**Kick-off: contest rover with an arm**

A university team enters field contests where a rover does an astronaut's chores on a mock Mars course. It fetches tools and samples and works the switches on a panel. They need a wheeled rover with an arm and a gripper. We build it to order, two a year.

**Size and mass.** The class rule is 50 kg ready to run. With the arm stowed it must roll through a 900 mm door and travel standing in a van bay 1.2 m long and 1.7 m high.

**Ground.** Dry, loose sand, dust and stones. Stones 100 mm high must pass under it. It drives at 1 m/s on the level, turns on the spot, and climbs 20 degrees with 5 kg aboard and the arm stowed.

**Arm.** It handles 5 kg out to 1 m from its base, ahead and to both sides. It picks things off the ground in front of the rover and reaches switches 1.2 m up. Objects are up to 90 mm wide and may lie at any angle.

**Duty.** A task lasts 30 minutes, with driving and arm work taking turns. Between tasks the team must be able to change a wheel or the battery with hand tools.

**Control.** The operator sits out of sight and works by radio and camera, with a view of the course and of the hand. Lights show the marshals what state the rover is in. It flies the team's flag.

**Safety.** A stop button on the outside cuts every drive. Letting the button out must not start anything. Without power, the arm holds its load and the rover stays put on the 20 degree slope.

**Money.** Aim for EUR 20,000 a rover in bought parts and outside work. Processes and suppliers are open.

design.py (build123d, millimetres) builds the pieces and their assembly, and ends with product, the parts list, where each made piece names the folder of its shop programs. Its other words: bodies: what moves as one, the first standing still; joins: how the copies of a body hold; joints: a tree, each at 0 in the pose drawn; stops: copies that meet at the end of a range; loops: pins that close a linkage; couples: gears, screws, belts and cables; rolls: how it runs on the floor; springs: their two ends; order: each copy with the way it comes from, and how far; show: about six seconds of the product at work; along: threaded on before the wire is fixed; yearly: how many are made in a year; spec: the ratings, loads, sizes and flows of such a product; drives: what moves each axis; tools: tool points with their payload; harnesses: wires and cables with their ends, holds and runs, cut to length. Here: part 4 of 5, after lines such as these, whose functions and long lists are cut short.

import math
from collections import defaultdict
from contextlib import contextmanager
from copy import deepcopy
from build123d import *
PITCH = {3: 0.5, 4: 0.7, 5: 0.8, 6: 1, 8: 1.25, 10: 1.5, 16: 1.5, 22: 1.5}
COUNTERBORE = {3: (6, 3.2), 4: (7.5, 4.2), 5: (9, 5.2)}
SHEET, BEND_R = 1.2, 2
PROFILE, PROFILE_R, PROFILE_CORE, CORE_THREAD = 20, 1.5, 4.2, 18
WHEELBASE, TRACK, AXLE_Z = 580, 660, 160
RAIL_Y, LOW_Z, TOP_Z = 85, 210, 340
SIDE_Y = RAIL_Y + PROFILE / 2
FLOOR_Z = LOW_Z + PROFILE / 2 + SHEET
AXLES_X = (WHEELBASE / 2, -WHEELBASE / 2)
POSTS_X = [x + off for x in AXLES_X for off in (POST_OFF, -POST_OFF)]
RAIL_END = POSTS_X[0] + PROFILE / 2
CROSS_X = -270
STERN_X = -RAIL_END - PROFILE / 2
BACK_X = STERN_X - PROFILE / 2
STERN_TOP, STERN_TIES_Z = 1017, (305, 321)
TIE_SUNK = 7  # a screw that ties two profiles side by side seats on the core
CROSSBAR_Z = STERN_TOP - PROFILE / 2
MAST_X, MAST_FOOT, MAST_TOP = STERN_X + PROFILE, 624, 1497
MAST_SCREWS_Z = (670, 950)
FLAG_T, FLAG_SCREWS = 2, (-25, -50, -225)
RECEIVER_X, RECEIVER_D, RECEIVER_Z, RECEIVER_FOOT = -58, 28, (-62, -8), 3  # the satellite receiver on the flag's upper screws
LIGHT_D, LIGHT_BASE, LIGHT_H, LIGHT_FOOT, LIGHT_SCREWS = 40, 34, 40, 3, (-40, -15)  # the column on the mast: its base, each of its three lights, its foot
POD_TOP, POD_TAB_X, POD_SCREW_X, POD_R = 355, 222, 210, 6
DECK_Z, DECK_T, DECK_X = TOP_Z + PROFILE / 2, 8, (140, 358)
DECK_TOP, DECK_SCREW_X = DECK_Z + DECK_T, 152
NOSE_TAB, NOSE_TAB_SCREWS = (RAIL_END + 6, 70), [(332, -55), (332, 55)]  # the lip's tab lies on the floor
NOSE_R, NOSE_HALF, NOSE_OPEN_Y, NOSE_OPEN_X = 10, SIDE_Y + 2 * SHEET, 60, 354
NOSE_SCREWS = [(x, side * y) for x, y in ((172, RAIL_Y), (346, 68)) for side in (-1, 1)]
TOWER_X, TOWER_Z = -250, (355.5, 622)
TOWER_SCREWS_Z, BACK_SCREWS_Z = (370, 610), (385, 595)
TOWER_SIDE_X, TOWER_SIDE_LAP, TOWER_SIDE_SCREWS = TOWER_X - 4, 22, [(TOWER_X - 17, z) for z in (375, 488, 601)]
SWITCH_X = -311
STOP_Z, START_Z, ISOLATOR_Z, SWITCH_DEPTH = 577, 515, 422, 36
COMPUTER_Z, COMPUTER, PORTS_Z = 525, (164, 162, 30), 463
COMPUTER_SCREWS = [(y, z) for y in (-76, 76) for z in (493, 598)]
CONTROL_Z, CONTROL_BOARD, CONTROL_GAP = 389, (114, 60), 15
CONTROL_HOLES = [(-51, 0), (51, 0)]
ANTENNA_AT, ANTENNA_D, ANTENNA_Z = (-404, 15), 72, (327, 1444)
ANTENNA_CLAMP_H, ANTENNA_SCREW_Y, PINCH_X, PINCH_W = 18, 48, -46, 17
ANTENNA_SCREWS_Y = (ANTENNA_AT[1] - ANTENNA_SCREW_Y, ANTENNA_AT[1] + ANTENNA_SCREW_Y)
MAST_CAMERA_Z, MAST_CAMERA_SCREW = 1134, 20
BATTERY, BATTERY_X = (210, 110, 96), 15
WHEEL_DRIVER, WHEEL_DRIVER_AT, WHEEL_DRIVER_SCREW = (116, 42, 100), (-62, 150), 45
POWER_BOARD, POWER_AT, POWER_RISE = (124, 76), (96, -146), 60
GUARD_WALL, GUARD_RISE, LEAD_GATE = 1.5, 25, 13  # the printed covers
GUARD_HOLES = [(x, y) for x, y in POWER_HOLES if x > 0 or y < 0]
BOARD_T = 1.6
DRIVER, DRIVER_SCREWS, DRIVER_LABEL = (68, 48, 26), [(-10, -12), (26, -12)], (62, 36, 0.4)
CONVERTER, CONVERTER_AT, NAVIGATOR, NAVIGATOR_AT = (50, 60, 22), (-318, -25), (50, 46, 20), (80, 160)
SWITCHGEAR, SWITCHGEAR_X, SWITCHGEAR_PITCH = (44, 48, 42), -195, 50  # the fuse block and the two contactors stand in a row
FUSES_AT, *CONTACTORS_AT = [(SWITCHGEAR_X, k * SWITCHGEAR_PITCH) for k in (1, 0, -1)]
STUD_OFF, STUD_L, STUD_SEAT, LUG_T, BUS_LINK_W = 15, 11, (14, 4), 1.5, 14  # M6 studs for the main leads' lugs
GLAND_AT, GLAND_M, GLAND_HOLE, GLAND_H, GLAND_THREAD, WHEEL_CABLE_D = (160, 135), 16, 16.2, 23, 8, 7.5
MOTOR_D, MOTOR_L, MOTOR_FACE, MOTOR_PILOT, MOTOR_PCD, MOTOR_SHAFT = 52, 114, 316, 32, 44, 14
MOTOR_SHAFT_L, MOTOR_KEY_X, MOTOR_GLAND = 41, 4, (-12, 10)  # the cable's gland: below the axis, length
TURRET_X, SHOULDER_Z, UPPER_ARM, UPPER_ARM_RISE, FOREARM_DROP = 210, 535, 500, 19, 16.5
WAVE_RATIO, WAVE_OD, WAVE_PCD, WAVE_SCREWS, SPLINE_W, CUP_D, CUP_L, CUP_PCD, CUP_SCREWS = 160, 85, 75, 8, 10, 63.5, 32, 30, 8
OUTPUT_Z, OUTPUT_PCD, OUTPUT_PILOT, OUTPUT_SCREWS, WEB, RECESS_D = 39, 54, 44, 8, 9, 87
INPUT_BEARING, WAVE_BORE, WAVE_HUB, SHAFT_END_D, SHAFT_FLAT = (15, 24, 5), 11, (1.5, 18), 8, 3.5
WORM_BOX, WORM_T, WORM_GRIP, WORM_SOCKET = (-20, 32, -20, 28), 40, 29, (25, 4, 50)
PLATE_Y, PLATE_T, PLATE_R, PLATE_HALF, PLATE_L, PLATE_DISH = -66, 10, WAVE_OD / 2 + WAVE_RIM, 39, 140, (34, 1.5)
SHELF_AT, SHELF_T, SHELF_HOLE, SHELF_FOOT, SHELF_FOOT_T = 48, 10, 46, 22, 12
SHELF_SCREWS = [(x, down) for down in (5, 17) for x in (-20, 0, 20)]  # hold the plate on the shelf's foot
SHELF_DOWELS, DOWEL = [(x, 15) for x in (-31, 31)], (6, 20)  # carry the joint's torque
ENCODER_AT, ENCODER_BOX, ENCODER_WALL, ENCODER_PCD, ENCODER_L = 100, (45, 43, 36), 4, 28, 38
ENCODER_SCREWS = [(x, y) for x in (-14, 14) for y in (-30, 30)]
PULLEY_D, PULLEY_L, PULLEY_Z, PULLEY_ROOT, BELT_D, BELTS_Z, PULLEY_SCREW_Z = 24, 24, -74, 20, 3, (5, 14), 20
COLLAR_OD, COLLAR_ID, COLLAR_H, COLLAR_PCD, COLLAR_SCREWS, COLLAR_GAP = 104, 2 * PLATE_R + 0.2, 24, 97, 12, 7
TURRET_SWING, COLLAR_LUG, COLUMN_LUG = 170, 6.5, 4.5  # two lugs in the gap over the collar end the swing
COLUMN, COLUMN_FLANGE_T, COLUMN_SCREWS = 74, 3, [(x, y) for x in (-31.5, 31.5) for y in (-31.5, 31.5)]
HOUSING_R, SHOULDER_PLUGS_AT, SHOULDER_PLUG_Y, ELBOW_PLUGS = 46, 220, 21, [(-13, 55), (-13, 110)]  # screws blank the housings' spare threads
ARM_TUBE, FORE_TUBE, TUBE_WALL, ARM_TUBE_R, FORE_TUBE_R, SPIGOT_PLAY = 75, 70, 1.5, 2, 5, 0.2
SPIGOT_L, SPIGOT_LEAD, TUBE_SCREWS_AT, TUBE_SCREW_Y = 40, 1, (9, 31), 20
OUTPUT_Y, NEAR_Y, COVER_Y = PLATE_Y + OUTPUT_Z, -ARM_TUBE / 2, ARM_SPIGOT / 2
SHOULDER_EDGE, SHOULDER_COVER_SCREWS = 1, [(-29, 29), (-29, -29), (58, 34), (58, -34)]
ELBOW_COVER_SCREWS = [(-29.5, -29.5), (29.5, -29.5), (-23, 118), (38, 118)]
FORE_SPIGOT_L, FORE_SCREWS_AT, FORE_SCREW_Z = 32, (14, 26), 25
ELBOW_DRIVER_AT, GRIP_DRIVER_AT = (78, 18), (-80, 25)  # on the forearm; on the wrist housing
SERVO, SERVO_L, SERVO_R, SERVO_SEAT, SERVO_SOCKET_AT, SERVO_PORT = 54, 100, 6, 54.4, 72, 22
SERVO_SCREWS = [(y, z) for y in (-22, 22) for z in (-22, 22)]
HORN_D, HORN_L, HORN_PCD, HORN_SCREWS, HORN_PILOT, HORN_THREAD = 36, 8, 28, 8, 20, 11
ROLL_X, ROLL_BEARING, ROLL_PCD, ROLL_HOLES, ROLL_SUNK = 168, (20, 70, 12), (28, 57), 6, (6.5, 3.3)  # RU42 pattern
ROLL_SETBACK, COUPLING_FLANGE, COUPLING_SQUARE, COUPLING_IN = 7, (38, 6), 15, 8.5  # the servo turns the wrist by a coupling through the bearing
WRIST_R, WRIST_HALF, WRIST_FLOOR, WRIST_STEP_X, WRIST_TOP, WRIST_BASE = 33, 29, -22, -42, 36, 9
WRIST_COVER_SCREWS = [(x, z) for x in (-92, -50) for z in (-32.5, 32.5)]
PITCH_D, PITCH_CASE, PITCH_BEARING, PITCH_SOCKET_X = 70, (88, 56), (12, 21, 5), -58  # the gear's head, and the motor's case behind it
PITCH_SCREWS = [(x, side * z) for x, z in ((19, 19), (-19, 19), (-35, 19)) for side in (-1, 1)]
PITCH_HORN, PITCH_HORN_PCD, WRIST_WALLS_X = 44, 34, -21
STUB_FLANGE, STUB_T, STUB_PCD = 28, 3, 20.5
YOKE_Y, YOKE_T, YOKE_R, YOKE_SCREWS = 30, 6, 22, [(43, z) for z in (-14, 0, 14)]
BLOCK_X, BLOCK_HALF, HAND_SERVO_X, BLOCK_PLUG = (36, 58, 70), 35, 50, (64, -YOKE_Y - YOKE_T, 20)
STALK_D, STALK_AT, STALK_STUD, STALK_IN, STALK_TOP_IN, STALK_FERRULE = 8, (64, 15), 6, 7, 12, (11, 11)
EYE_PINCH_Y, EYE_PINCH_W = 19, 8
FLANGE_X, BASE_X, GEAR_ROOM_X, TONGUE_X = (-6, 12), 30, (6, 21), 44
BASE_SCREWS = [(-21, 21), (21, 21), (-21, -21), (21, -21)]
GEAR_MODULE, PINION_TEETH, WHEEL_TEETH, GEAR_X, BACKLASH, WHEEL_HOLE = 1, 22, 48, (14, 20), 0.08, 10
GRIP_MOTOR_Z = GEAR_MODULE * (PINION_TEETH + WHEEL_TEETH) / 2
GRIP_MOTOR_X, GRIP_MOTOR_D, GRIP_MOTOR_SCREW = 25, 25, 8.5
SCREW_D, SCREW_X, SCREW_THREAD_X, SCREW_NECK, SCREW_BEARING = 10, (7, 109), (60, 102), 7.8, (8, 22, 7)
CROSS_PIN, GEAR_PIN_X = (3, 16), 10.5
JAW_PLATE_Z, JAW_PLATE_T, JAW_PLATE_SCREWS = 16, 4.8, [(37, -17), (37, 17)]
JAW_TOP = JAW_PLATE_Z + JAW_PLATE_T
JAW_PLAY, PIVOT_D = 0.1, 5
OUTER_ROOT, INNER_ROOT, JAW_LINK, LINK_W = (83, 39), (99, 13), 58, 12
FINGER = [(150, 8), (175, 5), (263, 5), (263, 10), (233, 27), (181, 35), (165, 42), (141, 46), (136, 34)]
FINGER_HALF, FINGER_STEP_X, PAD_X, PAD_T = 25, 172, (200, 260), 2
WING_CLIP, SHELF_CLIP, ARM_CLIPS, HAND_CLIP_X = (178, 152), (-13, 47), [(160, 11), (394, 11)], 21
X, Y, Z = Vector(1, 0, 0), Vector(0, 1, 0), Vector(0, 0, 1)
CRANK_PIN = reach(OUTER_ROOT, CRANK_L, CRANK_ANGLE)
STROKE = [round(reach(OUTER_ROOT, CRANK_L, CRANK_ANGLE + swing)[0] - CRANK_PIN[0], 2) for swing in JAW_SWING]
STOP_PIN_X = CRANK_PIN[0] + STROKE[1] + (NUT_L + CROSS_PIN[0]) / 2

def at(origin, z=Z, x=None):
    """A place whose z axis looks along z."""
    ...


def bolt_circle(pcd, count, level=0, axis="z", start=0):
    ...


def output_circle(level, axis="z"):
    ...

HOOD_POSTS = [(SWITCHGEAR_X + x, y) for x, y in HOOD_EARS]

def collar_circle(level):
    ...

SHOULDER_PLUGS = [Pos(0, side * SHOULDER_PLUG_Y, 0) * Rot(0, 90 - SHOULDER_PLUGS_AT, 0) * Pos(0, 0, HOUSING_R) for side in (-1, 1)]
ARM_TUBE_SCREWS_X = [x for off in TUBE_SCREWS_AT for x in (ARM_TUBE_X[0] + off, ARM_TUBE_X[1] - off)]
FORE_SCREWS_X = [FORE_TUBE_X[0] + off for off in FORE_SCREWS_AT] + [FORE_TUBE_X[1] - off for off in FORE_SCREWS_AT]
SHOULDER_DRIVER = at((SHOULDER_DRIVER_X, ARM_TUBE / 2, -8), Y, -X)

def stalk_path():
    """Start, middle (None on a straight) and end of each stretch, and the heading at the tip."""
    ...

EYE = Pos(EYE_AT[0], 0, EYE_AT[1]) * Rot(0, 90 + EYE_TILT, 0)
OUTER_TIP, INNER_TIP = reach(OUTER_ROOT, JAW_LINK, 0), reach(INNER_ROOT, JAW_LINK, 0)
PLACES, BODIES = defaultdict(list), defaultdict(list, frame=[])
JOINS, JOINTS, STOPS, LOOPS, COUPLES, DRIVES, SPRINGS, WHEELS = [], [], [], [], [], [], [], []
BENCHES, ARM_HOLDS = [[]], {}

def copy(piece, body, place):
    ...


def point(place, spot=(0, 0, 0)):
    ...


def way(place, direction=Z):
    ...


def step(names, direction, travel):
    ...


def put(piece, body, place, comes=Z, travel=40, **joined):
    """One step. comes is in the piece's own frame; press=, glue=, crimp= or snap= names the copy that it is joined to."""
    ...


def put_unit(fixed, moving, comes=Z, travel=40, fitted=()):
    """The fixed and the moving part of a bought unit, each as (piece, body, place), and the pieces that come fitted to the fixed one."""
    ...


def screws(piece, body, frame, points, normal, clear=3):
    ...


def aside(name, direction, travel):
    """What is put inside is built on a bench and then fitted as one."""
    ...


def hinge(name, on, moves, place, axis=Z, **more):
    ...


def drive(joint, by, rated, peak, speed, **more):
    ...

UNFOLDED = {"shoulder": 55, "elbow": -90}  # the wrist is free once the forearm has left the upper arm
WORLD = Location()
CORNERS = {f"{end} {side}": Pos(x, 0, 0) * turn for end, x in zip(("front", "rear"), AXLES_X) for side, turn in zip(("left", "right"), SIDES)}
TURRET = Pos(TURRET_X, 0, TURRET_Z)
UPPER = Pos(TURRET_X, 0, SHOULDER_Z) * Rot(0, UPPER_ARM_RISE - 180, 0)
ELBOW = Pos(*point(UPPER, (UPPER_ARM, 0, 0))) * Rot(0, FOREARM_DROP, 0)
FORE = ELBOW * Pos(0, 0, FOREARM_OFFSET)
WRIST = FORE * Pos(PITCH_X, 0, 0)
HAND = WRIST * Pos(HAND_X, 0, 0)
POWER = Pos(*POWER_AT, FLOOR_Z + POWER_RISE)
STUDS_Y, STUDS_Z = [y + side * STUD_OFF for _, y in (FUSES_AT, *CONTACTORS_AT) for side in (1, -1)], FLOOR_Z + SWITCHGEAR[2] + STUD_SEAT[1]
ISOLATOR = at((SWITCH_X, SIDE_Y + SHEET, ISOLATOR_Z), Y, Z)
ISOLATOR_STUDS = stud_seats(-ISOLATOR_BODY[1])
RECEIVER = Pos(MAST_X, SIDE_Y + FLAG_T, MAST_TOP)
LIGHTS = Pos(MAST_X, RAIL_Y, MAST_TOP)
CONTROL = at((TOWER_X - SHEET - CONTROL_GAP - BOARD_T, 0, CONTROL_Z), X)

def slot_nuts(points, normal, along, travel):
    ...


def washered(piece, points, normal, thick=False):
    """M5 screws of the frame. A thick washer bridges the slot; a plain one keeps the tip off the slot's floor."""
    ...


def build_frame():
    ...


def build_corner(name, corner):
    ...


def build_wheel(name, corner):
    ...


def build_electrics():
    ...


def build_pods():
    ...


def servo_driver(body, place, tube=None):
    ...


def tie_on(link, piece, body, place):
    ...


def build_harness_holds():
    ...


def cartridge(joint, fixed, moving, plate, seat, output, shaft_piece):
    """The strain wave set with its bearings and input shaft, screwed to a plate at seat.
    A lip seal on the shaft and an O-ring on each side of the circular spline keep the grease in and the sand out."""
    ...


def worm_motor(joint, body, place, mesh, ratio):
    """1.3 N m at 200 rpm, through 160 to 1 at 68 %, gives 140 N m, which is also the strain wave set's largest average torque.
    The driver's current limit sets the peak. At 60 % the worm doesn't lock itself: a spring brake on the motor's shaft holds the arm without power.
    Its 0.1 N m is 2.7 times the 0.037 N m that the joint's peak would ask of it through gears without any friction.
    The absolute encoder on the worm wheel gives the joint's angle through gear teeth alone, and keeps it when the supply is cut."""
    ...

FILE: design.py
def build_turret():
    hinge("turret", "frame", "turret", TURRET, range=[-TURRET_SWING, TURRET_SWING])
    with aside("deck", Z, 80):
        deck = put("Deck plate", "frame", TURRET)
        mesh = cartridge("turret", "frame", "turret", deck, TURRET, TURRET, "Turret shaft")
        worm_motor("turret", "frame", TURRET * at((0, 0, -PLATE_T), -Z), mesh, WAVE_RATIO)
    screws("Countersunk screw M5x40", "frame", WORLD, [(x, y, DECK_TOP) for x in POSTS_X[:2] for y in (-RAIL_Y, RAIL_Y)], Z)
    screws("Cap screw M5x8", "frame", WORLD, [(DECK_SCREW_X, y, DECK_TOP - COUNTERBORE[5][1]) for y in (-RAIL_Y, RAIL_Y)], Z)
    with aside("nose", X, 220):
        nose = put("Nose", "frame", WORLD)
        put("Clinch nut M4", "frame", at((*WING_CLIP, DECK_TOP), -Z), press=nose)
        put("Clinch nut M4", "frame", [Pos(x, y, FLOOR_Z + SHEET) for x, y in NOSE_TAB_SCREWS], press=nose)
    screws("Button screw M4x8", "frame", WORLD, [(x, y, FLOOR_Z - SHEET) for x, y in NOSE_TAB_SCREWS], -Z)
    screws("Button screw M3x8", "frame", WORLD, [(x, y, DECK_TOP + SHEET) for x, y in NOSE_SCREWS], Z)
    for s in (1, -1):
        washered("Button screw M5x8", [(POD_SCREW_X, s * NOSE_HALF, TOP_Z)], Y * s)
    column, shelf = TURRET * Pos(0, 0, OUTPUT_Z), Pos(TURRET_X, 0, SHOULDER_Z - SHELF_AT)
    collar = put("Turret collar", "frame", ring_seat := Pos(TURRET_X, 0, DECK_TOP) * Rot(0, 0, 180))
    screws("Button screw M3x30", "frame", ring_seat, collar_circle(COLLAR_H), Z)
    lugs = [put("Turret column", "turret", column), collar]
    STOPS.extend({"joint": "turret", "at": s * TURRET_SWING, "between": lugs} for s in (-1, 1))
    screws("Cap screw M6x16", "turret", column, output_circle(WEB), Z)
    dowelled_shelf("Shoulder shelf", "turret", shelf)
    screws("Cap screw M5x16", "turret", shelf, [(x, y, -COUNTERBORE[5][1]) for x, y in COLUMN_SCREWS], Z)


def dowelled_shelf(piece, body, place):
    with aside(piece.lower(), way(place), 50):
        shelf = put(piece, body, place)
        put("Dowel", body, [place * at((x, PLATE_Y + SHELF_FOOT_T, -down), -Y) for x, down in SHELF_DOWELS], press=shelf)
    return shelf

def build_arm_joint(joint, fixed, moving, seat, link, motor_way, cover_screws, **swing):
    """Shoulder or elbow: plate, cartridge, housing with its gearmotor, and a second encoder on round belts.
    Round belts creep, so that encoder only checks the motor's speed and direction; no angle or limit rests on it."""
    hinge(joint, fixed, moving, link, Y, **swing)
    plate = put("Joint plate", fixed, seat, -Z)
    screws("Cap screw M5x16", fixed, seat, [(SHELF_AT + down, y, COUNTERBORE[5][1] - PLATE_T) for y, down in SHELF_SCREWS], -Z)
    mesh = cartridge(joint, fixed, moving, plate, seat, link * at((0, PLATE_Y, 0), Y), "Joint shaft")
    put(f"{joint.title()} housing", moving, link, Y, 60)
    screws("Countersunk screw M6x16", moving, link, output_circle(OUTPUT_Y + WEB, "y"), Y)
    worm_motor(joint, moving, link * at((0, OUTPUT_Y + WEB, 0), Y, motor_way), mesh, -WAVE_RATIO - 1)
    put(f"{joint.title()} cover", moving, link * Pos(0, COVER_Y, 0), Y)
    screws("Button screw M3x8", moving, link, [(x, COVER_Y + SHEET, z) for x, z in cover_screws], Y)

    counter, box = f"{joint} encoder", seat * at((ENCODER_AT, 0, -PLATE_T), -Z)
    with aside(counter, way(box), 40):
        put("Encoder housing", fixed, box)
        face = box * Pos(0, 0, ENCODER_BOX[2] - ENCODER_WALL)
        put_unit(("Encoder", fixed, face), ("Encoder shaft", counter, face), -Z, 80)
        screws("Button screw M3x8", fixed, box, bolt_circle(ENCODER_PCD, 3, ENCODER_BOX[2]), Z)
    screws("Cap screw M4x10", fixed, box, [(x, y, ENCODER_WALL) for x, y in ENCODER_SCREWS], Z)
    pulleys = []
    for body, x in ((counter, ENCODER_AT), (f"{joint} input", 0)):
        pulleys.append(put("Pulley", body, seat * Pos(x, 0, PULLEY_Z), -Z))
        screws("Set screw M4x8", body, seat, [(x + SHAFT_FLAT + 8, 0, PULLEY_Z + PULLEY_SCREW_Z)], X)
    belts = [copy("Belt", fixed, seat * Pos(0, 0, PULLEY_Z + z)) for z in BELTS_Z]
    BENCHES[-1].append({"put": belts, "in_place": "wound"})  # stretched over the pulleys' rims
    hinge(counter, fixed, counter, seat * Pos(ENCODER_AT, 0, PULLEY_Z))
    COUPLES.append({"follows": counter, "drive": f"{joint} input", "between": pulleys, "belt": belts[0]})  # both belts drive


def roll_servo(fixed, moving, place, comes):
    return put_unit(("Roll servo", fixed, place), ("Roll servo horn", moving, place * at((0, 0, 0), X)), comes)


def build_upper_arm():
    """The tube is bonded to the elbow's shelf with epoxy; at the shoulder it comes off, to free the motor."""
    for plug in SHOULDER_PLUGS:
        put("Countersunk screw M4x8", "upper arm", UPPER * plug, travel=11)
    tube = put("Upper arm tube", "upper arm", UPPER, X, 50)
    JOINS.append([dowelled_shelf("Elbow shelf", "upper arm", UPPER * at((UPPER_ARM - SHELF_AT, 0, 0), X, -Z)), tube, "glue"])
    for s in (1, -1):
        screws("Tube screw M5x8", "upper arm", UPPER, [(x, y, s * ARM_TUBE / 2) for x in ARM_TUBE_SCREWS_X for y in (-TUBE_SCREW_Y, TUBE_SCREW_Y)], Z * s)
    servo_driver("upper arm", UPPER * SHOULDER_DRIVER, tube)


def forearm_screws(rows):
    for s in (1, -1):
        screws("Tube screw M4x8", "forearm", FORE, [(x, s * FORE_TUBE / 2, z) for x in rows for z in (-FORE_SCREW_Z, FORE_SCREW_Z)], Y * s)


def build_forearm():
    """The tube is bonded to the elbow's housing with epoxy; the bulkhead comes out with its servo."""
    seat = FORE * Pos(ROLL_X, 0, 0)
    axis, clocked = seat * at((0, 0, 0), X), seat * at((0, 0, 0), X) * Rot(0, 0, 45)
    hinge("forearm roll", "forearm", "wrist housing", seat, X, range=[-90, 90], after=UNFOLDED)
    screws("Button screw M3x6", "forearm", ELBOW, [(x, NEAR_Y, z) for x, z in ELBOW_PLUGS], -Y)
    tube = put("Forearm tube", "forearm", FORE, X, glue="Elbow housing-1")
    forearm_screws(FORE_SCREWS_X[:2])
    servo_driver("forearm", FORE * Pos(*ELBOW_DRIVER_AT, FORE_TUBE / 2), tube)
    with aside("forearm roll", way(FORE, X), 120):
        put("Roll bulkhead", "forearm", seat)
        drive("forearm roll", roll_servo("forearm", "wrist housing", seat * Pos(-ROLL_SETBACK, 0, 0), -X), 25, 44, 60, brake=True)
        screws("Cap screw M4x16", "forearm", seat, [(-(ROLL_SETBACK + HORN_L) / 2, y, z) for y, z in SERVO_SCREWS], X)
        coupling = put("Roll coupling", "wrist housing", clocked)
        screws("Cap screw M3x12", "wrist housing", axis, bolt_circle(HORN_PCD, HORN_SCREWS, COUPLING_FLANGE[1] - ROLL_SETBACK - COUNTERBORE[3][1]), Z)
        put_unit(("Roll bearing outer", "forearm", axis), ("Roll bearing inner", "wrist housing", axis))
        screws("Cap screw M3x16", "forearm", axis, bolt_circle(ROLL_PCD[1], ROLL_HOLES, ROLL_BEARING[2] - ROLL_SUNK[1]), Z)
        put("Wrist housing", "wrist housing", WRIST, X)
        screws("Cap screw M3x20", "wrist housing", axis, bolt_circle(ROLL_PCD[0], ROLL_HOLES, ROLL_BEARING[2] + WRIST_BASE), Z)
    forearm_screws(FORE_SCREWS_X[2:])
    servo_driver("wrist housing", WRIST * Pos(*GRIP_DRIVER_AT, WRIST_TOP))


STALK_FOOT = WRIST * Pos(*STALK_AT, BLOCK_HALF - STALK_IN)
STALK_TIP = STALK_FOOT * Pos(stalk_path()[0][-1][2][0], 0, stalk_path()[0][-1][2][1]) * Rot(0, 90 - stalk_path()[1], 0)


def build_wrist():
    hinge("wrist pitch", "wrist housing", "wrist", WRIST, Y, range=[-70, 90], after=UNFOLDED)  # further up, the stalk would meet the gripper's driver
    servo = put_unit(("Pitch servo", "wrist housing", WRIST), ("Pitch servo horn", "wrist", WRIST * at((0, YOKE_Y, 0), Y)), Y, 60)
    drive("wrist pitch", servo, 33, 54, 50, brake=True)  # 5 kg held level asks 23 N m, and 46 in a bump of 2 g
    screws("Countersunk screw M4x12", "wrist housing", WRIST, [(x, -WRIST_HALF, z) for x, z in PITCH_SCREWS], -Y)
    put("Wrist cover", "wrist housing", WRIST * Pos(0, WRIST_HALF, 0), Y)
    screws("Button screw M3x8", "wrist housing", WRIST, [(x, WRIST_HALF + SHEET, z) for x, z in WRIST_COVER_SCREWS[1:]], Y)
    seat = WRIST * at((0, -WRIST_HALF, 0), Y)
    JOINS.append([put_unit(("Pitch bearing outer", "wrist housing", seat), ("Pitch bearing inner", "wrist", seat), -Z)[0], "Wrist housing-1", "glue"])
    left, right = WRIST * at((0, YOKE_Y, 0), Y), WRIST * at((0, -YOKE_Y, 0), -Y)
    put("Drive cheek", "wrist", left)
    screws("Cap screw M4x16", "wrist", left, bolt_circle(PITCH_HORN_PCD, HORN_SCREWS, YOKE_T), Z)
    hinge("wrist roll", "wrist", "hand", HAND, X, range=[-180, 180])
    with aside("wrist roll", way(WRIST, X), 40):
        put("Wrist block", "wrist", WRIST)
        drive("wrist roll", roll_servo("wrist", "hand", HAND, X), 25, 44, 120, brake=True)  # hand and payload tilt its crossed rollers with 12 N m
        screws("Cap screw M4x16", "wrist", WRIST, [(BLOCK_X[0] + COUNTERBORE[4][1], y, z) for y, z in SERVO_SCREWS], -X)
    screws("Countersunk screw M4x16", "wrist", left, [(x, y, YOKE_T) for x, y in YOKE_SCREWS], Z)
    put("Idle cheek", "wrist", right)
    screws("Countersunk screw M4x16", "wrist", right, [(x, y, YOKE_T) for x, y in YOKE_SCREWS], Z)
    put("Stub axle", "wrist", right * Pos(0, 0, YOKE_T))
    screws("Button screw M3x8", "wrist", right, bolt_circle(STUB_PCD, 3, YOKE_T + STUB_T), Z)
    screws("Button screw M3x6", "wrist", WRIST, [BLOCK_PLUG], -Y)
    stalk = put("Camera stalk", "wrist", STALK_FOOT)
    eye, holder = STALK_TIP * EYE, put("Camera holder", "wrist", STALK_TIP, glue=stalk)
    JOINS.append([holder, put("Wrist camera", "wrist", eye), "clamp"])
    screws("Cap screw M3x12", "wrist", eye, [(-EYE_PINCH_W / 2, EYE_PINCH_Y, 0)], -X)
    put("Nut M3", "wrist", eye * at((EYE_PINCH_W / 2, EYE_PINCH_Y, 0), X), travel=8)


def pivots(body, frame, spot, z):
    for s in (1, -1):
        put("Shoulder screw", body, frame * at((*spot, s * z), Z * s), travel=12)


def build_gripper():
    axis, motor_axis = HAND * at((0, 0, 0), X), HAND * at((0, 0, GRIP_MOTOR_Z), X)
    jaws = {"left": HAND, "right": HAND * Rot(180, 0, 0)}
    hinge("grip", "hand", "crosshead", HAND * Pos(CRANK_PIN[0], 0, 0), X, type="slide", range=STROKE)
    hinge("grip screw", "hand", "grip screw", axis * Pos(0, 0, GEAR_ROOM_X[1]))
    hinge("grip pinion", "hand", "grip pinion", motor_axis * Pos(0, 0, GRIP_MOTOR_X))
    put("Gripper flange", "hand", HAND, X)
    screws("Cap screw M3x12", "hand", HAND, bolt_circle(HORN_PCD, HORN_SCREWS, GEAR_ROOM_X[0] - COUNTERBORE[3][1], "x"), X)
    with aside("gripper drive", way(HAND, X), 30):
        base = put("Gripper base", "hand", HAND)
        face = motor_axis * at((0, 0, GRIP_MOTOR_X), -Z)
        motor = put_unit(("Grip motor", "hand", face), ("Grip motor shaft", "grip pinion", face), -Z)
        drive("grip", motor, 600, 800, 2.4, brake=True)
        screws("Countersunk screw M3x8", "hand", HAND, [(GEAR_ROOM_X[1], s * GRIP_MOTOR_SCREW, GRIP_MOTOR_Z) for s in (-1, 1)], -X)
        pinion = put("Pinion", "grip pinion", motor_axis, -Z)
        screws("Set screw M3x5", "grip pinion", motor_axis, [(6.5, 0, GEAR_PIN_X)], X)
        for seat in (axis * Pos(0, 0, GEAR_ROOM_X[1]), axis * at((0, 0, TONGUE_X), -Z)):
            JOINS.append([put_unit(("Screw bearing outer", "hand", seat), ("Screw bearing inner", "grip screw", seat), -Z)[0], base, "glue"])
        screw = put("Lead screw", "grip screw", axis)
        wheel = put("Screw wheel", "grip screw", axis, -Z)
        put("Cross pin", "grip screw", axis * at((-CROSS_PIN[1] / 2, 0, GEAR_PIN_X), X), travel=45, press=wheel)
    screws("Cap screw M3x25", "hand", HAND, [(BASE_X - COUNTERBORE[3][1], y, z) for y, z in BASE_SCREWS], X)
    nut = put("Crosshead", "crosshead", HAND * Pos(CRANK_PIN[0], 0, 0), X, 50)
    pin = put("Cross pin", "grip screw", axis * at((-CROSS_PIN[1] / 2, 0, STOP_PIN_X), X), press=screw)
    STOPS.append({"joint": "grip", "at": STROKE[1], "between": [nut, pin]})
    COUPLES.append({"follows": "grip screw", "drive": "grip", "ratio": -360 / PITCH[SCREW_D], "between": [screw, nut]})
    COUPLES.append({"follows": "grip pinion", "drive": "grip screw", "ratio": -WHEEL_TEETH / PINION_TEETH, "between": [pinion, wheel]})
    for frame in jaws.values():
        put("Jaw plate", "hand", frame * Pos(0, 0, JAW_PLATE_Z), X, 90)
        screws("Countersunk screw M4x12", "hand", frame, [(x, y, JAW_TOP) for x, y in JAW_PLATE_SCREWS], Z)
    for side, frame in jaws.items():
        outer, inner, finger = f"{side} outer link", f"{side} inner link", f"{side} finger"
        with aside(outer, way(frame, Y), 50):
            link = put("Outer link", outer, frame * Pos(*OUTER_ROOT))
            put("Crank pin", outer, frame * Pos(*CRANK_PIN, -15), press=link)
        pivots(outer, frame, OUTER_ROOT, JAW_TOP + JAW_PLAY)
        with aside(finger, way(frame, X), 40):
            printed = put("Finger", finger, frame)
            for s in (1, -1):
                put("Insert M4", finger, frame * at((*INNER_TIP, s * JAW_TOP), Z * s), press=printed)  # pressed in hot
            put("Finger pad", finger, frame * at((sum(PAD_X) / 2, FINGER[1][1], 0), -Y), glue=printed)
        pivots(outer, frame, OUTER_TIP, JAW_TOP + JAW_PLAY)
        hinge(outer, "hand", outer, frame * Pos(*OUTER_ROOT))
        hinge(finger, outer, finger, frame * Pos(*OUTER_TIP))
        LOOPS.append({"between": ["crosshead", outer], "type": "slot", "at": point(frame, (*CRANK_PIN, 0)), "axis": way(frame), "along": way(frame, Y)})
        for k, z in enumerate((JAW_TOP + JAW_PLAY, -JAW_TOP - JAW_PLAY - JAW_PLATE_T), 1):
            put("Inner link", f"{inner} {k}", frame * Pos(*INNER_ROOT, z), Z * math.copysign(1, z), 20)
            hinge(f"{inner} {k}", "hand", f"{inner} {k}", frame * Pos(*INNER_ROOT, z + JAW_PLATE_T / 2))
            LOOPS.append({"between": [f"{inner} {k}", finger], "at": point(frame, (*INNER_TIP, z + JAW_PLATE_T / 2)), "axis": way(frame)})
        for body, spot in (("hand", INNER_ROOT), (finger, INNER_TIP)):
            pivots(body, frame, spot, JAW_TOP + JAW_PLATE_T + 2 * JAW_PLAY)


def build_tower():
    with aside("tower", X, 40):
        tower = put("Tower front", "frame", WORLD)
        put("Clinch nut M3", "frame", [at((x, SHEET - SIDE_Y, z), Y) for x, z in TOWER_SIDE_SCREWS], press=tower)
        put("Computer", "frame", at((TOWER_X - SHEET, 0, COMPUTER_Z), -X), travel=30)
        screws("Button screw M5x8", "frame", WORLD, [(TOWER_X, y, z) for y, z in COMPUTER_SCREWS], X)
        put("Tower side", "frame", WORLD, -Y)
        screws("Button screw M3x8", "frame", WORLD, [(x, -SIDE_Y - SHEET, z) for x, z in TOWER_SIDE_SCREWS], -Y)
        for piece, z in (("Stop button", STOP_Z), ("Start button", START_Z)):
            put(piece, "frame", at((SWITCH_X, SIDE_Y + SHEET, z), Y), travel=50)
            put("Panel nut", "frame", at((SWITCH_X, SIDE_Y, z), -Y), travel=45)
        put("Isolator", "frame", ISOLATOR, -Z, 20)
        put("Panel nut", "frame", ISOLATOR, travel=20)
        put("Isolator key", "frame", ISOLATOR, travel=20)
        put("Short standoff", "frame", [CONTROL * Pos(x, y, BOARD_T) for x, y in CONTROL_HOLES], -Z)
        screws("Button screw M3x6", "frame", CONTROL, [(x, y, BOARD_T + CONTROL_GAP + SHEET) for x, y in CONTROL_HOLES], Z)
        put("Control board", "frame", CONTROL, -Y, 80)
        screws("Button screw M3x6", "frame", CONTROL, [(x, y, 0) for x, y in CONTROL_HOLES], -Z)
    for s in (1, -1):
        screws("Button screw M5x6", "frame", WORLD, [(STERN_X, s * (SIDE_Y + SHEET), z) for z in TOWER_SCREWS_Z], Y * s)


def cover_terminals():
    """Once the main leads are laid, their lugs go under the nuts, and the covers over them."""
    put("Lock nut M6", "frame", [ISOLATOR * at(p, -Z) * Pos(0, 0, LUG_T) for p in ISOLATOR_STUDS], travel=12)
    put("Lock nut M6", "frame", [Pos(SWITCHGEAR_X, y, STUDS_Z + LUG_T) for y in (STUDS_Y[0], STUDS_Y[-1])], travel=12)
    put("Terminal cover", "frame", Pos(SWITCHGEAR_X, 0, FLOOR_Z), travel=20)
    screws("Button screw M3x6", "frame", WORLD, [(x, y, FLOOR_Z + POWER_RISE + GUARD_WALL) for x, y in HOOD_POSTS], Z)
    put("Board cover", "frame", POWER * Pos(0, 0, BOARD_T), travel=30)
    screws("Button screw M3x6", "frame", POWER, [(x, y, BOARD_T + GUARD_RISE + GUARD_WALL) for x, y in GUARD_HOLES], Z)


def build_mast():
    slot_nuts([(-RAIL_END, RAIL_Y, z) for z in MAST_SCREWS_Z], X, Z, 360)
    put("Mast", "frame", Pos(MAST_X, RAIL_Y, MAST_FOOT), Y)
    screws("Cap screw M5x18", "frame", WORLD, [(MAST_X + PROFILE / 2 - TIE_SUNK, RAIL_Y, z) for z in MAST_SCREWS_Z], X)
    camera = [(MAST_X, SIDE_Y, MAST_CAMERA_Z + s * MAST_CAMERA_SCREW) for s in (-1, 1)]
    flag = [(MAST_X, SIDE_Y, MAST_TOP + z) for z in FLAG_SCREWS[::-1]]
    slot_nuts(camera + flag, Y, Z, 400)
    put("Mast camera", "frame", Pos(MAST_X, SIDE_Y, MAST_CAMERA_Z), Y)
    screws("Button screw M5x8", "frame", Pos(0, 3, 0), camera, Y)
    put("Flag", "frame", at((MAST_X, SIDE_Y + FLAG_T, MAST_TOP), -Y), -Z)
    washered("Button screw M5x8", [(x, y + FLAG_T, z) for x, y, z in flag[:1]], Y)
    lights = [(MAST_X + PROFILE / 2, RAIL_Y, MAST_TOP + z) for z in LIGHT_SCREWS]
    slot_nuts(lights, X, Z, 60)
    lamps = [copy(f"{colour} lamp", "frame", LIGHTS * Pos(0, 0, LIGHT_BASE + k * LIGHT_H)) for k, colour in enumerate(("Amber", "Blue", "Red"))]
    step([copy("Light column", "frame", LIGHTS), *lamps], [0, 0, 1], 40)
    screws("Button screw M5x8", "frame", Pos(LIGHT_FOOT, 0, 0), lights, X)
    put("Satellite receiver", "frame", RECEIVER, Y)
    screws("Button screw M5x10", "frame", Pos(0, FLAG_T + RECEIVER_FOOT, 0), flag[1:], Y)


def build_antenna():
    levels = (TOP_Z, CROSSBAR_Z)
    clamps = put("Antenna clamp", "frame", [Pos(*ANTENNA_AT, z) for z in levels], -X)
    screws("Cap screw M5x10", "frame", WORLD, [(BACK_X - 5, y, z) for y in ANTENNA_SCREWS_Y for z in levels], -X)
    antenna = put("Antenna", "frame", Pos(*ANTENNA_AT, ANTENNA_Z[0]), travel=700)
    JOINS.extend([clamp, antenna, "clamp"] for clamp in clamps)
    pinch = [(ANTENNA_AT[0] + PINCH_X, ANTENNA_AT[1], z) for z in levels]
    for s in (1, -1):
        put("Washer M4", "frame", [Pos(0, s * PINCH_W / 2, 0) * at(p, Y * s) for p in pinch], travel=5)
    screws("Cap screw M4x25", "frame", Pos(0, PINCH_W / 2 + 0.8, 0), pinch, Y)
    put("Lock nut M4", "frame", [Pos(0, -PINCH_W / 2 - 0.8, 0) * at(p, -Y) for p in pinch], travel=12)
    tie_on(antenna, "Antenna strap", "frame", Pos(*ANTENNA_AT, STERN_TOP))


def close_tower():
    put("Tower back", "frame", WORLD, -X)
    screws("Button screw M5x6", "frame", WORLD, [(BACK_X - SHEET, y, z) for y in (-RAIL_Y, RAIL_Y) for z in BACK_SCREWS_Z], -X)


build_frame()
for corner_name, corner_frame in CORNERS.items():
    build_corner(corner_name, corner_frame)
build_electrics()
build_tower()
cover_terminals()
build_pods()
build_mast()
build_turret()
build_arm_joint("shoulder", "turret", "upper arm", at((TURRET_X, PLATE_Y, SHOULDER_Z), Y, -Z), UPPER, X, SHOULDER_COVER_SCREWS, range=[0, 165])
build_upper_arm()
build_arm_joint("elbow", "upper arm", "forearm", UPPER * at((UPPER_ARM, PLATE_Y, 0), Y, -X), ELBOW, Z, ELBOW_COVER_SCREWS,
                range=[-170, 0], after={"shoulder": UNFOLDED["shoulder"]})
build_forearm()
build_wrist()
build_gripper()
build_harness_holds()
close_tower()
build_antenna()
for corner_name, corner_frame in CORNERS.items():
    build_wheel(corner_name, corner_frame)


# ================================================================ wiring
# Drive rail, 25.9 V, 42 A with every drive at its rating and 70 A for seconds with the wheels at their peak: battery with its 60 A fuse,
#   isolator, 50 A fuse, two contactors in series and power board, on 16 mm2 with crimped lugs and on copper links. Its fused branches, each with CAN:
#   25 A on AWG10 to each wheel driver, which feeds two wheel motors (12.6 A each at most) and reads their Hall sensors;
#   5 A on AWG20 to the turret's driver (motor, brake, absolute encoder), and the same to the shoulder's (these and the belt-driven encoder);
#   7.5 A on 1 mm2 to the elbow's driver (as the shoulder's) and the forearm's roll servo;
#   7.5 A on 1 mm2 to the pitch servo, the gripper's driver (motor with encoder) and the wrist's roll servo. Each servo lifts its own brake.
#   The controller paces the axes so that these two branches carry 5.5 A at most for longer than a few seconds.
# Logic rail, 25.9 V 3.4 A: isolator, 5 A fuse, control board. It feeds the converter, the lamps (1 A fuse) and the stop circuit (2 A fuse).
# Stop circuit: a relay that holds itself through the stop button gives ENABLE+, which feeds both contactors' coils, the rail's precharge,
#   the wheel drivers' safe torque off inputs and the wheel brakes. The drive rail can't feed it back, so a stop sets the brakes on a slope too.
#   Only the start button pulls the relay in again, and only while the mirror contacts show both contactors open.
# 12 V 3 A: converter to computer, which feeds the cameras, the inertial unit and the satellite receiver by USB and the antenna by PoE.
# The CAN bus ends in 120 ohms on the control board and in the wrist's roll servo.
HARNESSES = []
BUS = ("GND", "CANH", "CANL")
UNDER_RAIL, BESIDE_RAIL = TOP_Z - PROFILE / 2, RAIL_Y - PROFILE / 2
PORTS_X = TOWER_X - SHEET - COMPUTER[2]
WHEEL_AMPS, BRAKE_AMPS, WORM_AMPS, COIL_AMPS, ROLL_AMPS, PITCH_AMPS, GRIP_AMPS, LOGIC_AMPS = 5.5, 0.25, 2.5, 0.17, 4.4, 2.6, 0.4, 3.4
JOINT_AMPS, ENABLE_AMPS = WORM_AMPS + COIL_AMPS, 4 * BRAKE_AMPS + 2 * COIL_AMPS
BRANCH_AMPS = {"LEFT+": 2 * WHEEL_AMPS, "RIGHT+": 2 * WHEEL_AMPS, "TURRET+": JOINT_AMPS, "UPPER+": JOINT_AMPS,
               "FORE+": JOINT_AMPS + ROLL_AMPS, "WRIST+": PITCH_AMPS + GRIP_AMPS + ROLL_AMPS}
DRIVE_AMPS = sum(BRANCH_AMPS.values())


def harness(name, ends, runs, **more):
    HARNESSES.append({"name": name, "ends": ends, "runs": runs, **more})


def socket(on, by, spot, out, row, frame=WORLD, **more):
    return {"on": on, "by": by, "at": point(frame, spot), "out": way(frame, out), "row": way(frame, row), **more}


def power(ref, **more):
    return {"board": "Power board-1", "ref": ref, **more}


def control(ref, **more):
    return {"board": "Control board-1", "ref": ref, **more}


def port(by, y, z=PORTS_Z):
    return socket("Computer-1", by, (PORTS_X, y, z), -X, Z)


def switchgear_side(unit, by, y, **more):
    return socket(unit, by, (SWITCHGEAR_X - SWITCHGEAR[0] / 2, y, FLOOR_Z + SWITCHGEAR[2] / 2), -X, Y, **more)


def tied(to, spot, along, frame=WORLD):
    return {"tie": to, "at": point(frame, spot), "along": way(frame, along)}


def cable(kind, d, start, end, cores):
    """cores: (net, pin, pin, colour, amps)."""
    return {"kind": kind, "d": d, "from": start, "to": end, "cores": [[net, str(a), str(b), colour, amps] for net, a, b, colour, amps in cores]}


def ready_made(kind, d, start, end, amps=0.2):
    return {"kind": kind, "d": d, "from": start, "to": end, "amps": amps}


def supply_pair(net, start, a, end, b, gauge, amps=None):
    return [[name, f"{start}.{a + k}", f"{end}.{b + k}", f"{gauge} silicone {colour}", round(amps or BRANCH_AMPS[net], 2)] for k,
            (name, colour) in enumerate(((net, "red"), ("GND", "black")))]


def can_pair(start, a, end, b):
    return cable("2x0.25 twisted pair robot cable", 2.6, start, end, [("CANH", a, b, "yellow", 0.05), ("CANL", a + 1, b + 1, "green", 0.05)])


def motor_wires(name, driver, motor, gauge, amps):
    return [[f"{name} M{k}", f"{driver}.{4 + k}", f"{motor}.{k}", f"{gauge} silicone {colour}", amps] for k, colour in enumerate(("red", "black"), 1)]


def worm_wires(name, driver, motor):
    brake = [[f"{name} BRAKE{pole}", f"{driver}.{11 + k}", f"{motor}.{7 + k}", f"AWG26 silicone {colour}", COIL_AMPS] for k,
             (pole, colour) in enumerate((("+", "orange"), ("-", "violet")))]
    return motor_wires(name, driver, motor, "AWG20", WORM_AMPS) + brake


def encoder_cable(name, driver, encoder, first):
    cores = zip(("5V", "0V", "A", "B"), ("brown", "blue", "white", "grey"))
    return cable("4x0.14 robot cable, twisted pairs", 3.2, driver, encoder,
                 [(f"{name} {net}", 7 + k, first + k, colour, 0.05) for k, (net, colour) in enumerate(cores)])


def braided(*via):
    return {"via": list(via), "cover": "braid"}


def wire_supply():
    heavy, rear, total = "16 mm2 silicone", BATTERY_X - BATTERY[0] / 2, DRIVE_AMPS + LOGIC_AMPS
    switched, live = (socket("Isolator-1", "ring M6", stud, -X, -Z, ISOLATOR) for stud in ISOLATOR_STUDS)
    lug = lambda unit, y, out: socket(unit, "ring M6", (SWITCHGEAR_X, y, STUDS_Z), out, Z)
    harness("Battery", after="@tower",
            ends={"pack": socket("Battery-1", "SB50", (rear, 10, 295), -X, Y), "switch": live, "contactor": lug("Contactor-2", STUDS_Y[-1], X),
                  "plus": power("J1", by="ring M5", out=[-1, 0, 0]), "minus": power("J7", by="ring M5", out=[-1, 0, 0])},
            holds={"left": tied("Top rail-1", (-184, BESIDE_RAIL - 4.5, UNDER_RAIL + 4), X),
                   "rear": tied("Top rail-2", (-115, -RAIL_Y, UNDER_RAIL - 7), X), "front": tied("Top rail-2", (-35, -RAIL_Y, UNDER_RAIL - 7), X)},
            runs=[braided("pack", 112, "left", 200, [-270, 64, 318], [-298, 60, 350], "switch"),
                  ["pack", 150, [-160, -40, 310], "rear"], ["contactor", 103, "rear"],
                  ["rear", 81, "front", 110, [8, -115, 310], "plus"], ["front", 130, [5, -125, 312], "minus"]],
            wires=[["BAT+", "pack.2", "switch.1", f"{heavy} red", total], ["GND", "pack.1", "minus.1", f"{heavy} black", total],
                   ["+24V", "contactor.1", "plus.1", f"{heavy} red", DRIVE_AMPS]])
    harness("Isolator lead", after="@tower", ends={"switch": switched, "fuses": lug("Fuse block-1", STUDS_Y[0], -X)},
            holds={"post": tied("Post-4", (POSTS_X[3], BESIDE_RAIL - 4, 295), Z)}, runs=[["switch", 120, "post", 155, [-300, 66, 250], "fuses"]],
            wires=[["SWITCHED+", "switch.1", "fuses.1", f"{heavy} red", total]])


def wire_logic():
    converter = lambda y: socket("Converter-1", "pluggable 3.81 2", (CONVERTER_AT[0], CONVERTER_AT[1] + y, FLOOR_Z + CONVERTER[2]), Z, X, keyed="coding pins")
    harness("Logic", after="@tower",
            ends={"control": control("J1"), "link": power("J6"), "converter": converter(15),
                  "fuses": switchgear_side("Fuse block-1", "ferrule", FUSES_AT[1] - STUD_OFF)},
            holds={"post": tied("Post-7", (POSTS_X[2], 3.5 - BESIDE_RAIL, 290), Z),
                   "floor": {"by": "tape", "on": "Floor-1", "at": [-70, -95, FLOOR_Z + 2], "along": [1, 0, 0]}},
            runs=[braided("control", 165, [-212, -20, 372], [-232, -62, 325], "post"), ["post", 175, [-255, -35, 230], [-252, 15, 232], "fuses"],
                  ["post", 130, [-268, -45, 262], [-305, -15, 275], "converter"],
                  ["post", 240, [-200, -90, 228], "floor", 210, [18, -100, 250], [26, -106, 315], "link"]],
            wires=[["LOGIC+", "fuses.1", "control.1", "AWG20 silicone red", LOGIC_AMPS], ["GND", "link.2", "control.2", "AWG20 silicone black", LOGIC_AMPS],
                   ["ENABLE+", "control.5", "link.1", "AWG22 silicone orange", 4 * BRAKE_AMPS],
                   *supply_pair("LOGIC+", "control", 7, "converter", 1, "AWG20", 1.7)],
            cables=[can_pair("control", 3, "link", 3)])
    first, second = (switchgear_side(f"Contactor-{k}", "JST VH 4", y, keyed="wire colour") for k, (_, y) in enumerate(CONTACTORS_AT, 1))
    harness("Contactors", after="@tower", ends={"control": control("J8"), "first": first, "second": second},
            holds={"bar": tied("Cross member-3", (CROSS_X - PROFILE / 2 - 3.5, -15, TOP_Z), Y)},
            runs=[braided("control", 95, "bar"), braided("bar", 145, "first"), braided("bar", 145, "second")],
            wires=[[net, start, end, f"AWG22 silicone {colour}", COIL_AMPS] for net, start, end, colour in (
                ("ENABLE+", "control.1", "first.1", "orange"), ("COIL1-", "control.2", "first.2", "blue"),
                ("ENABLE+", "control.3", "second.1", "orange"), ("COIL2-", "control.4", "second.2", "violet"),
                ("ARMED", "control.5", "first.3", "yellow"), ("MIRROR", "first.4", "second.3", "grey"), ("OPEN", "second.4", "control.6", "white"))])
    harness("Computer supply", after="@tower", ends={"converter": converter(-15), "computer": port("pluggable 3.81 2", -60)},
            holds={"post": tied("Post-8", (POSTS_X[3], 3 - BESIDE_RAIL, 315), Z)}, runs=[["converter", 76, "post", 175, [-328, -62, 430], "computer"]],
            cables=[cable("2x0.75 cable", 5, "converter", "computer", [("+12V", 1, 1, "red", 3), ("0V", 2, 2, "black", 3)])])
    harness("Computer bus", after="@tower", ends={"control": control("J6"), "computer": port("JST XH 3", -2, PORTS_Z - 10)},
            runs=[["control", 65, [-300, -2, 432], "computer"]],
            cables=[cable("3x0.14 twisted cable", 2.8, "control", "computer",
                          [(net, k, k, colour, 0.05) for k, (net, colour) in enumerate(zip(BUS, ("black", "yellow", "green")), 1)])])
    lights = (("amber", "orange", "yellow", 125), ("blue", "blue", "violet", 130), ("red", "red", "white", 140))
    holds = {name: tied("Mast-1", (MAST_X, BESIDE_RAIL - 3, z), Z) for name, z in
             (("top", 1420), ("upper", 1230), ("middle", 1040), ("lower", 850), ("foot", 700))}
    holds["side"] = {"by": "tape", "on": "Tower side-1", "at": [SWITCH_X, 3 - SIDE_Y, 493], "along": [0, 0, 1]}
    harness("Light column", after="Satellite receiver-1", holds=holds,
            ends={"column": socket("Light column-1", "lead", (0, -PROFILE / 2 - 3, 0), -Z, X, LIGHTS),
                  **{light[0]: control(f"J{k}", keyed="wire colour") for k, light in enumerate(lights, 2)}},
            runs=[braided("column", 79, "top", 193, "upper", 193, "middle", 193, "lower", 153, "foot",
                          330, [-345, 71, 622], [-338, 40, 592], [-326, -30, 585], [-317, -80, 545], "side"),
                  *[{"via": [light[0], light[3], "side"], "cover": "twisted"} for light in lights]],
            wires=[wire for k, (name, plus, minus, _) in enumerate(lights) for wire in (
                ["LAMP+", f"{name}.1", f"column.{2 * k + 1}", f"AWG22 silicone {plus}", 0.1],
                [name.upper(), f"{name}.2", f"column.{2 * k + 2}", f"AWG22 silicone {minus}", 0.1])])
    stop, start = (socket(f"{kind} button-1", "ferrule", (SWITCH_X, SIDE_Y + SHEET - SWITCH_DEPTH, z), -Y, X, pitch=5)
                   for kind, z in (("Stop", STOP_Z), ("Start", START_Z)))
    harness("Buttons", after="@tower", ends={"control": control("J5"), "stop": stop, "start": start},
            holds={"case": {"by": "tape", "on": "Computer-1", "at": [PORTS_X - 3, 42, 470], "along": [0, 0, 1]}},
            runs=[braided("control", 70, "case", 130, [-292, 36, 545], "stop"), braided("case", 65, "start")],
            wires=[[net, f"control.{k}", end, f"AWG22 silicone {colour}", amps] for k, (net, end, colour, amps) in enumerate((
                ("STOP+", "stop.1", "red", 0.05), ("ARMED", "stop.2", "yellow", 0.05), ("STOP+", "stop.3", "red", ENABLE_AMPS),
                ("ARMED2", "stop.4", "orange", ENABLE_AMPS), ("OPEN", "start.1", "white", 0.05), ("HOLD", "start.2", "green", 0.05)), 1)])


def wire_sensors():
    harness("Navigation", after="@tower", ends={"computer": port("USB-A", 22, PORTS_Z + 25),
                                                "unit": socket("Navigation unit-1", "USB-C",
                                                               (NAVIGATOR_AT[0], NAVIGATOR_AT[1] - NAVIGATOR[1] / 2, FLOOR_Z + 10), -Y, X)},
            holds={"floor": {"by": "tape", "on": "Floor-1", "at": [-100, 85, FLOOR_Z + 2], "along": [1, 0, 0]},
                   "post": tied("Post-4", (POSTS_X[3] - 6, BESIDE_RAIL - 2, 280), Z)},
            runs=[["unit", 205, [50, 85, 226], "floor", 290, [-215, 80, 224], [-245, 68, 226], [-320, 68, 235], "post", 250, [-345, 35, 460], "computer"]],
            cables=[ready_made("USB cable", 3.2, "computer", "unit")])
    camera = socket("Mast camera-1", "lead", (MAST_X - 12, SIDE_Y + 18, MAST_CAMERA_Z), -X, Z)
    receiver = socket("Satellite receiver-1", "lead", (RECEIVER_X, RECEIVER_D / 2, RECEIVER_Z[0]), -Z, X, RECEIVER)
    holds = {name: tied("Stern post-1", (STERN_X, BESIDE_RAIL - 3, z), Z) for name, z in (("high", 935), ("middle", 810), ("low", 645))}
    holds |= {name: tied("Mast-1", (-RAIL_END - 2, RAIL_Y, z), Z) for name, z in (("flag", 1170), ("mast", 1090))}
    holds |= {name: tied("Stern post-2", (STERN_X, 2 - BESIDE_RAIL, z), Z) for name, z in (("across", 897), ("down", 658))}
    harness("Mast camera", after="Satellite receiver-1", holds=holds,
            ends={"computer": port("USB-A", 22, PORTS_Z + 60), "camera": camera, "satellite port": port("USB-A", 0, PORTS_Z + 85), "receiver": receiver},
            runs=[["camera", 240, [-368, 95, 1090], [-335, 62, 1020], "high", 130, "middle", 170, "low"],
                  ["receiver", 275, [-356, 103, 1270], "flag", 82, "mast", 175, [-340, 66, 1025], "high"],
                  ["high", 255, [-345, 45, 865], [-345, -20, 895], [-348, -56, 928], "across", 243, "down"],
                  {"via": ["low", 165, [-350, 68, 600], [-335, 30, 535], "computer"], "cover": "sleeve"},
                  {"via": ["down", 175, [-353, -68, 600], [-340, -15, 560], "satellite port"], "cover": "sleeve"}],
            cables=[ready_made("USB cable", 3.2, "computer", "camera"), ready_made("USB cable", 3.2, "satellite port", "receiver")])
    radio = socket("Antenna-1", "RJ45", (*ANTENNA_AT, ANTENNA_Z[0]), -Z, Y, after="Antenna-1")
    harness("Antenna", after="@tower", ends={"computer": port("RJ45", -22, PORTS_Z + 25), "radio": radio},
            runs=[["radio", 325, [-370, 14, 268], [-334, 5, 330], [-342, -18, 450], "computer"]], cables=[ready_made("Cat6 cable", 4, "computer", "radio")])

def wire_wheels():
    top, (x, y) = FLOOR_Z + WHEEL_DRIVER[2], WHEEL_DRIVER_AT
    under_rail = lambda along, below: {"rail": tied("Top rail-1", (along, RAIL_Y, UNDER_RAIL - below), X)}
    supplies = {"left": ("J3", under_rail(90, 5), [345, [125, -140, 338], [142, -85, 312], [145, -40, 298], [145, 50, 300], "rail", 185, [20, 118, 328], [-20, 138, 358]]),
                "right": ("J2", {}, [185, [50, -180, 348], [-20, -164, 358]])}
    buses = {"left": ("J9", under_rail(20, 1.5), [340, [122, -100, 322], [132, -40, 285], [132, 50, 285], [80, 80, 305], "rail", 102, [-15, 115, 335]]),
             "right": ("J8", {}, [175, [70, -135, 348], [0, -148, 358]])}
    for k, side in enumerate(supplies, 1):
        s, driver = 3 - 2 * k, f"Wheel driver-{k}"
        ref, holds, via = supplies[side]
        harness(f"{side.title()} wheel driver", after="@tower", holds=holds, runs=[["board", *via, "driver"]],
                ends={"board": power(ref, out=[0, 0, 1]), "driver": socket(driver, "screw", (x + 20, s * y, top), Z, Y, pitch=7.5)},
                wires=supply_pair(f"{side.upper()}+", "board", 1, "driver", 1, "AWG10"))
        ref, holds, via = buses[side]
        harness(f"{side.title()} wheel bus", after="@tower", holds=holds, runs=[["board", *via, "driver"]],
                ends={"board": power(ref, keyed="coding pins"), "driver": socket(driver, "pluggable 3.81 3", (x + 42, s * y, top), Z, Y, keyed="coding pins")},
                wires=[["ENABLE+", "board.1", "driver.1", "AWG22 silicone orange", 2 * BRAKE_AMPS]], cables=[can_pair("board", 2, "driver", 2)])
        for axle, (end, axle_x, inside, z) in {"front": (1, AXLES_X[0], 190, 262), "rear": (-1, AXLES_X[1], 102, 290)}.items():
            lead = (axle_x, s * (MOTOR_FACE - MOTOR_L - MOTOR_GLAND[1]), AXLE_Z + MOTOR_GLAND[0])
            gland = {"by": f"Cable gland-{k + 1 - end}", "at": [end * GLAND_AT[0], s * GLAND_AT[1], FLOOR_Z - 10], "along": [0, 0, 1]}
            cores = [(net, "black 1.5 mm2", WHEEL_AMPS) for net in "UVW"] + [("BRAKE+", "orange", BRAKE_AMPS), ("BRAKE-", "violet", BRAKE_AMPS)]
            cores += [(net, colour, 0.02) for net, colour in zip(("5V", "0V", "HA", "HB", "HC"), ("red", "blue", "white", "grey", "brown"))]
            harness(f"{axle.title()} {side} wheel motor", after="@tower", holds={"gland": gland},
                    ends={"motor": socket(f"Wheel motor-{k + 1 - end}", "lead", lead, Y * -s, X),
                          "driver": socket(driver, "pluggable 5.08 10", (x + end * WHEEL_DRIVER[0] / 2, s * y, z), X * end, Z, fitted_in_place=True,
                                           keyed="coding pins", amps=16)},  # the high-current kind
                    runs=[["motor", 230, [end * 265, s * 140, 140], [end * 200, s * 130, 135], "gland", inside, "driver"]],
                    cables=[cable("10x0.25 robot cable with three power cores", WHEEL_CABLE_D, "motor", "driver",
                                  [(f"{axle} {side} {net}", n, n, colour, amps) for n, (net, colour, amps) in enumerate(cores, 1)])])


def driver_socket(number):
    return socket(f"Servo driver-{number}", "pluggable 3.81 12", (DRIVER[0] / 2, 0, DRIVER[2] / 2), X, Y, PLACES["Servo driver"][number - 1],
                  fitted_in_place=True)


def worm_socket(number):
    return socket(f"Worm motor-{number}", "Micro-Fit 2x4", WORM_SOCKET, Z, Y, PLACES["Worm motor"][number - 1])


def wire_turret():
    harness("Turret", after="@deck", ends={"board": power("J4", keyed="coding pins"), "driver": driver_socket(1), "motor": worm_socket(1)},
            runs=[["board", 185, [152, -100, 322], [168, -55, 260], "driver"], ["driver", 120, [172, -5, 252], [215, -4, 268], "motor"]],
            wires=supply_pair("TURRET+", "board", 1, "driver", 1, "AWG20") + worm_wires("turret", "driver", "motor"),
            cables=[can_pair("board", 3, "driver", 3), encoder_cable("turret", "driver", "motor", 3)])


def wire_arm():
    """One braided harness on the far side of the links. A servo passes its pins 1 to 4 on at 5 to 8, the pitch servo at 9 to 12 as well,
    so each supply wire has a pole to itself. A joint's two encoders share its driver's RS-485 port: two signal cores end in a twin ferrule.
    A belt encoder's lead is threaded through its plate and then screwed into the driver's plug."""
    encoder = lambda number: socket(f"Encoder-{number}", "lead", (0, 0, -ENCODER_L), -Z, X, PLACES["Encoder"][number - 1])
    roll = lambda number: socket(f"Roll servo-{number}", "Mini-Fit 2x4", (-SERVO_SOCKET_AT, SERVO / 2, 0), Y, Z, PLACES["Roll servo"][number - 1])
    upper, elbow, fore, wrist = ((lambda *spot, frame=frame: point(frame, spot)) for frame in (UPPER, ELBOW, FORE, WRIST))
    ends = {
        "board": power("J5"), "computer": port("USB-A", -40, PORTS_Z), "camera": socket("Wrist camera-1", "lead", (0, 0, -20), -Z, Y, STALK_TIP * EYE),
        "shoulder": driver_socket(2), "shoulder motor": worm_socket(2), "shoulder encoder": encoder(1),
        "elbow driver": driver_socket(3), "elbow motor": worm_socket(3), "elbow encoder": encoder(2), "forearm roll": roll(1), "wrist roll": roll(2),
        "pitch": socket("Pitch servo-1", "Mini-Fit 2x6", (PITCH_SOCKET_X, WRIST_HALF - 1, 0), Y, Z, WRIST),
        "grip": driver_socket(4), "grip motor": socket("Grip motor-1", "lead", (GRIP_MOTOR_X + 63, GRIP_MOTOR_D / 2, GRIP_MOTOR_Z), (-0.96, 0.28, 0), Z, HAND),
    }
    holds = {
        **ARM_HOLDS, "board tie": tied("Top rail-2", (-20, -RAIL_Y, DECK_Z + 4.5), X), "pod tie": tied("Top rail-1", (50, RAIL_Y, DECK_Z + 5), X),
        "right rail": tied("Top rail-2", (-156, -RAIL_Y, DECK_Z + 4.5), X), "left rail": tied("Top rail-1", (-40, RAIL_Y, DECK_Z + 5), X),
        "branch": {"at": upper(ARM_CLIPS[0][0] + 25, 46, 24), "along": way(UPPER, X)},
        "stalk foot": tied("Camera stalk-1", (0, -6, 32), Z, STALK_FOOT), "stalk tip": tied("Camera stalk-1", (-6, 0, -40), Z, STALK_TIP),
    }
    runs = [
        braided("board", 135, [48, -112, 348], "board tie", 140, "right rail", 460, [-205, -70, 420], [-180, 0, 485], [-130, 75, 410], "left rail"),
        ["computer", 485, [-333, -38, 430], [-300, -5, 315], [-230, 45, 318], [-130, 68, 355], "left rail"],
        braided("left rail", 100, "pod tie", 165, "wing", 415, [255, 180, 382], [310, 140, 395], [275, 88, 392], [222, 60, 420], "shelf"),
        ["shoulder encoder", 225, [TURRET_X + 40, -48, 427], [TURRET_X + 50, 0, 432], [TURRET_X + 40, 46, 436], "shelf"],
        braided("shelf", 260, upper(25, 78, -5), "root", 26, "branch", 216, upper(290, 45, 28), "tip", 260, elbow(-5, 75, 15), elbow(-25, 62, 65), "elbow"),
        braided("shoulder motor", 150, upper(55, 55, 8), "root"),
        braided("branch", 78, "shoulder"),
        ["elbow encoder", 200, upper(390, -48, 30), upper(360, 0, 44), upper(360, 42, 36), "tip"],
        braided("elbow motor", 100, elbow(-8, 52, 55), "elbow"),
        braided("elbow", 185, fore(110, 58, 38), fore(150, 42, 52), "elbow driver"),
        braided("elbow", 125, fore(62, 72, 14), fore(82, 76, 4), "forearm roll"),
        braided("elbow", 280, fore(70, 104, 30), fore(130, 92, -18), "wrist"),
        braided("wrist", 70, wrist(-58, 55, -12), "pitch"),
        braided("wrist", 152, wrist(-40, 48, 4), wrist(-22, 46, 42), "grip"),
        braided("wrist", 270, wrist(-12, 82, -12), "yoke"),
        braided("yoke", 95, wrist(78, 55, 0), "wrist roll"),
        braided("yoke", 235, wrist(118, 105, -30), "hand", 72, "grip motor"),
        ["wrist", 750, wrist(-25, 62, 45), wrist(-25, 0, 95), wrist(-25, -70, 50), wrist(20, -80, -95), wrist(85, -70, -90), wrist(85, -55, 25), "stalk foot",
         95, "stalk tip", 155, point(STALK_TIP, (-12, 0, 75)), "camera"],
    ]
    wires = [
        *supply_pair("UPPER+", "board", 1, "shoulder", 1, "AWG20"), *supply_pair("FORE+", "board", 3, "forearm roll", 1, "1 mm2"),
        *supply_pair("FORE+", "forearm roll", 5, "elbow driver", 1, "1 mm2", WORM_AMPS), *supply_pair("WRIST+", "board", 5, "pitch", 1, "1 mm2"),
        *supply_pair("WRIST+", "pitch", 5, "grip", 1, "0.75 mm2", GRIP_AMPS), *supply_pair("WRIST+", "pitch", 9, "wrist roll", 1, "1 mm2", ROLL_AMPS),
        *worm_wires("shoulder", "shoulder", "shoulder motor"), *worm_wires("elbow", "elbow driver", "elbow motor"),
        *motor_wires("grip", "grip", "grip motor", "AWG26", GRIP_AMPS),
    ]
    cables = [
        can_pair("board", 7, "shoulder", 3), can_pair("shoulder", 3, "forearm roll", 3), can_pair("forearm roll", 7, "elbow driver", 3),
        can_pair("elbow driver", 3, "pitch", 3),
        can_pair("pitch", 7, "grip", 3), can_pair("grip", 3, "wrist roll", 3), encoder_cable("shoulder", "shoulder", "shoulder encoder", 1),
        encoder_cable("elbow", "elbow driver", "elbow encoder", 1), encoder_cable("grip", "grip", "grip motor", 3),
        encoder_cable("shoulder", "shoulder", "shoulder motor", 3), encoder_cable("elbow", "elbow driver", "elbow motor", 3),
        ready_made("USB robot cable", 3, "computer", "camera"),
    ]
    harness("Arm", ends, runs, after="Front wrist tie-1", holds=holds, wires=wires, cables=cables)


for wire in (wire_supply, wire_logic, wire_sensors, wire_wheels, wire_turret, wire_arm):
    wire()


# ================================================================ the product
MACHINED, STRONG, EXTRUDED, BENT = "aluminium 6061-T6", "aluminium 7075-T6", "aluminium 6063-T6", "aluminium 5052-H32"
BRIGHT, BLACK, HARD, POWDER, STAINLESS, PLATED = "aluminium", "black anodised", "grey anodised", "black paint", "stainless steel", "zinc steel"
TYRE = "quad tyre 13 x 5.00-6, chevron tread, with inner tube and bent valve"
WHEEL_MOTOR = "brushless planetary gear motor 52 mm, 24 V 130 W, 50 to 1, 70 rpm, 14 N m, shaft 14, Hall sensors, spring brake"
WAVE_SET = "strain wave reducer, high-torque cup set 25, 160 to 1, 87 N m at 2000 rpm, 140 N m average, 229 N m peak"
OUTPUT_BEARING = "sealed crossed roller output bearing, size 25, 85 mm"
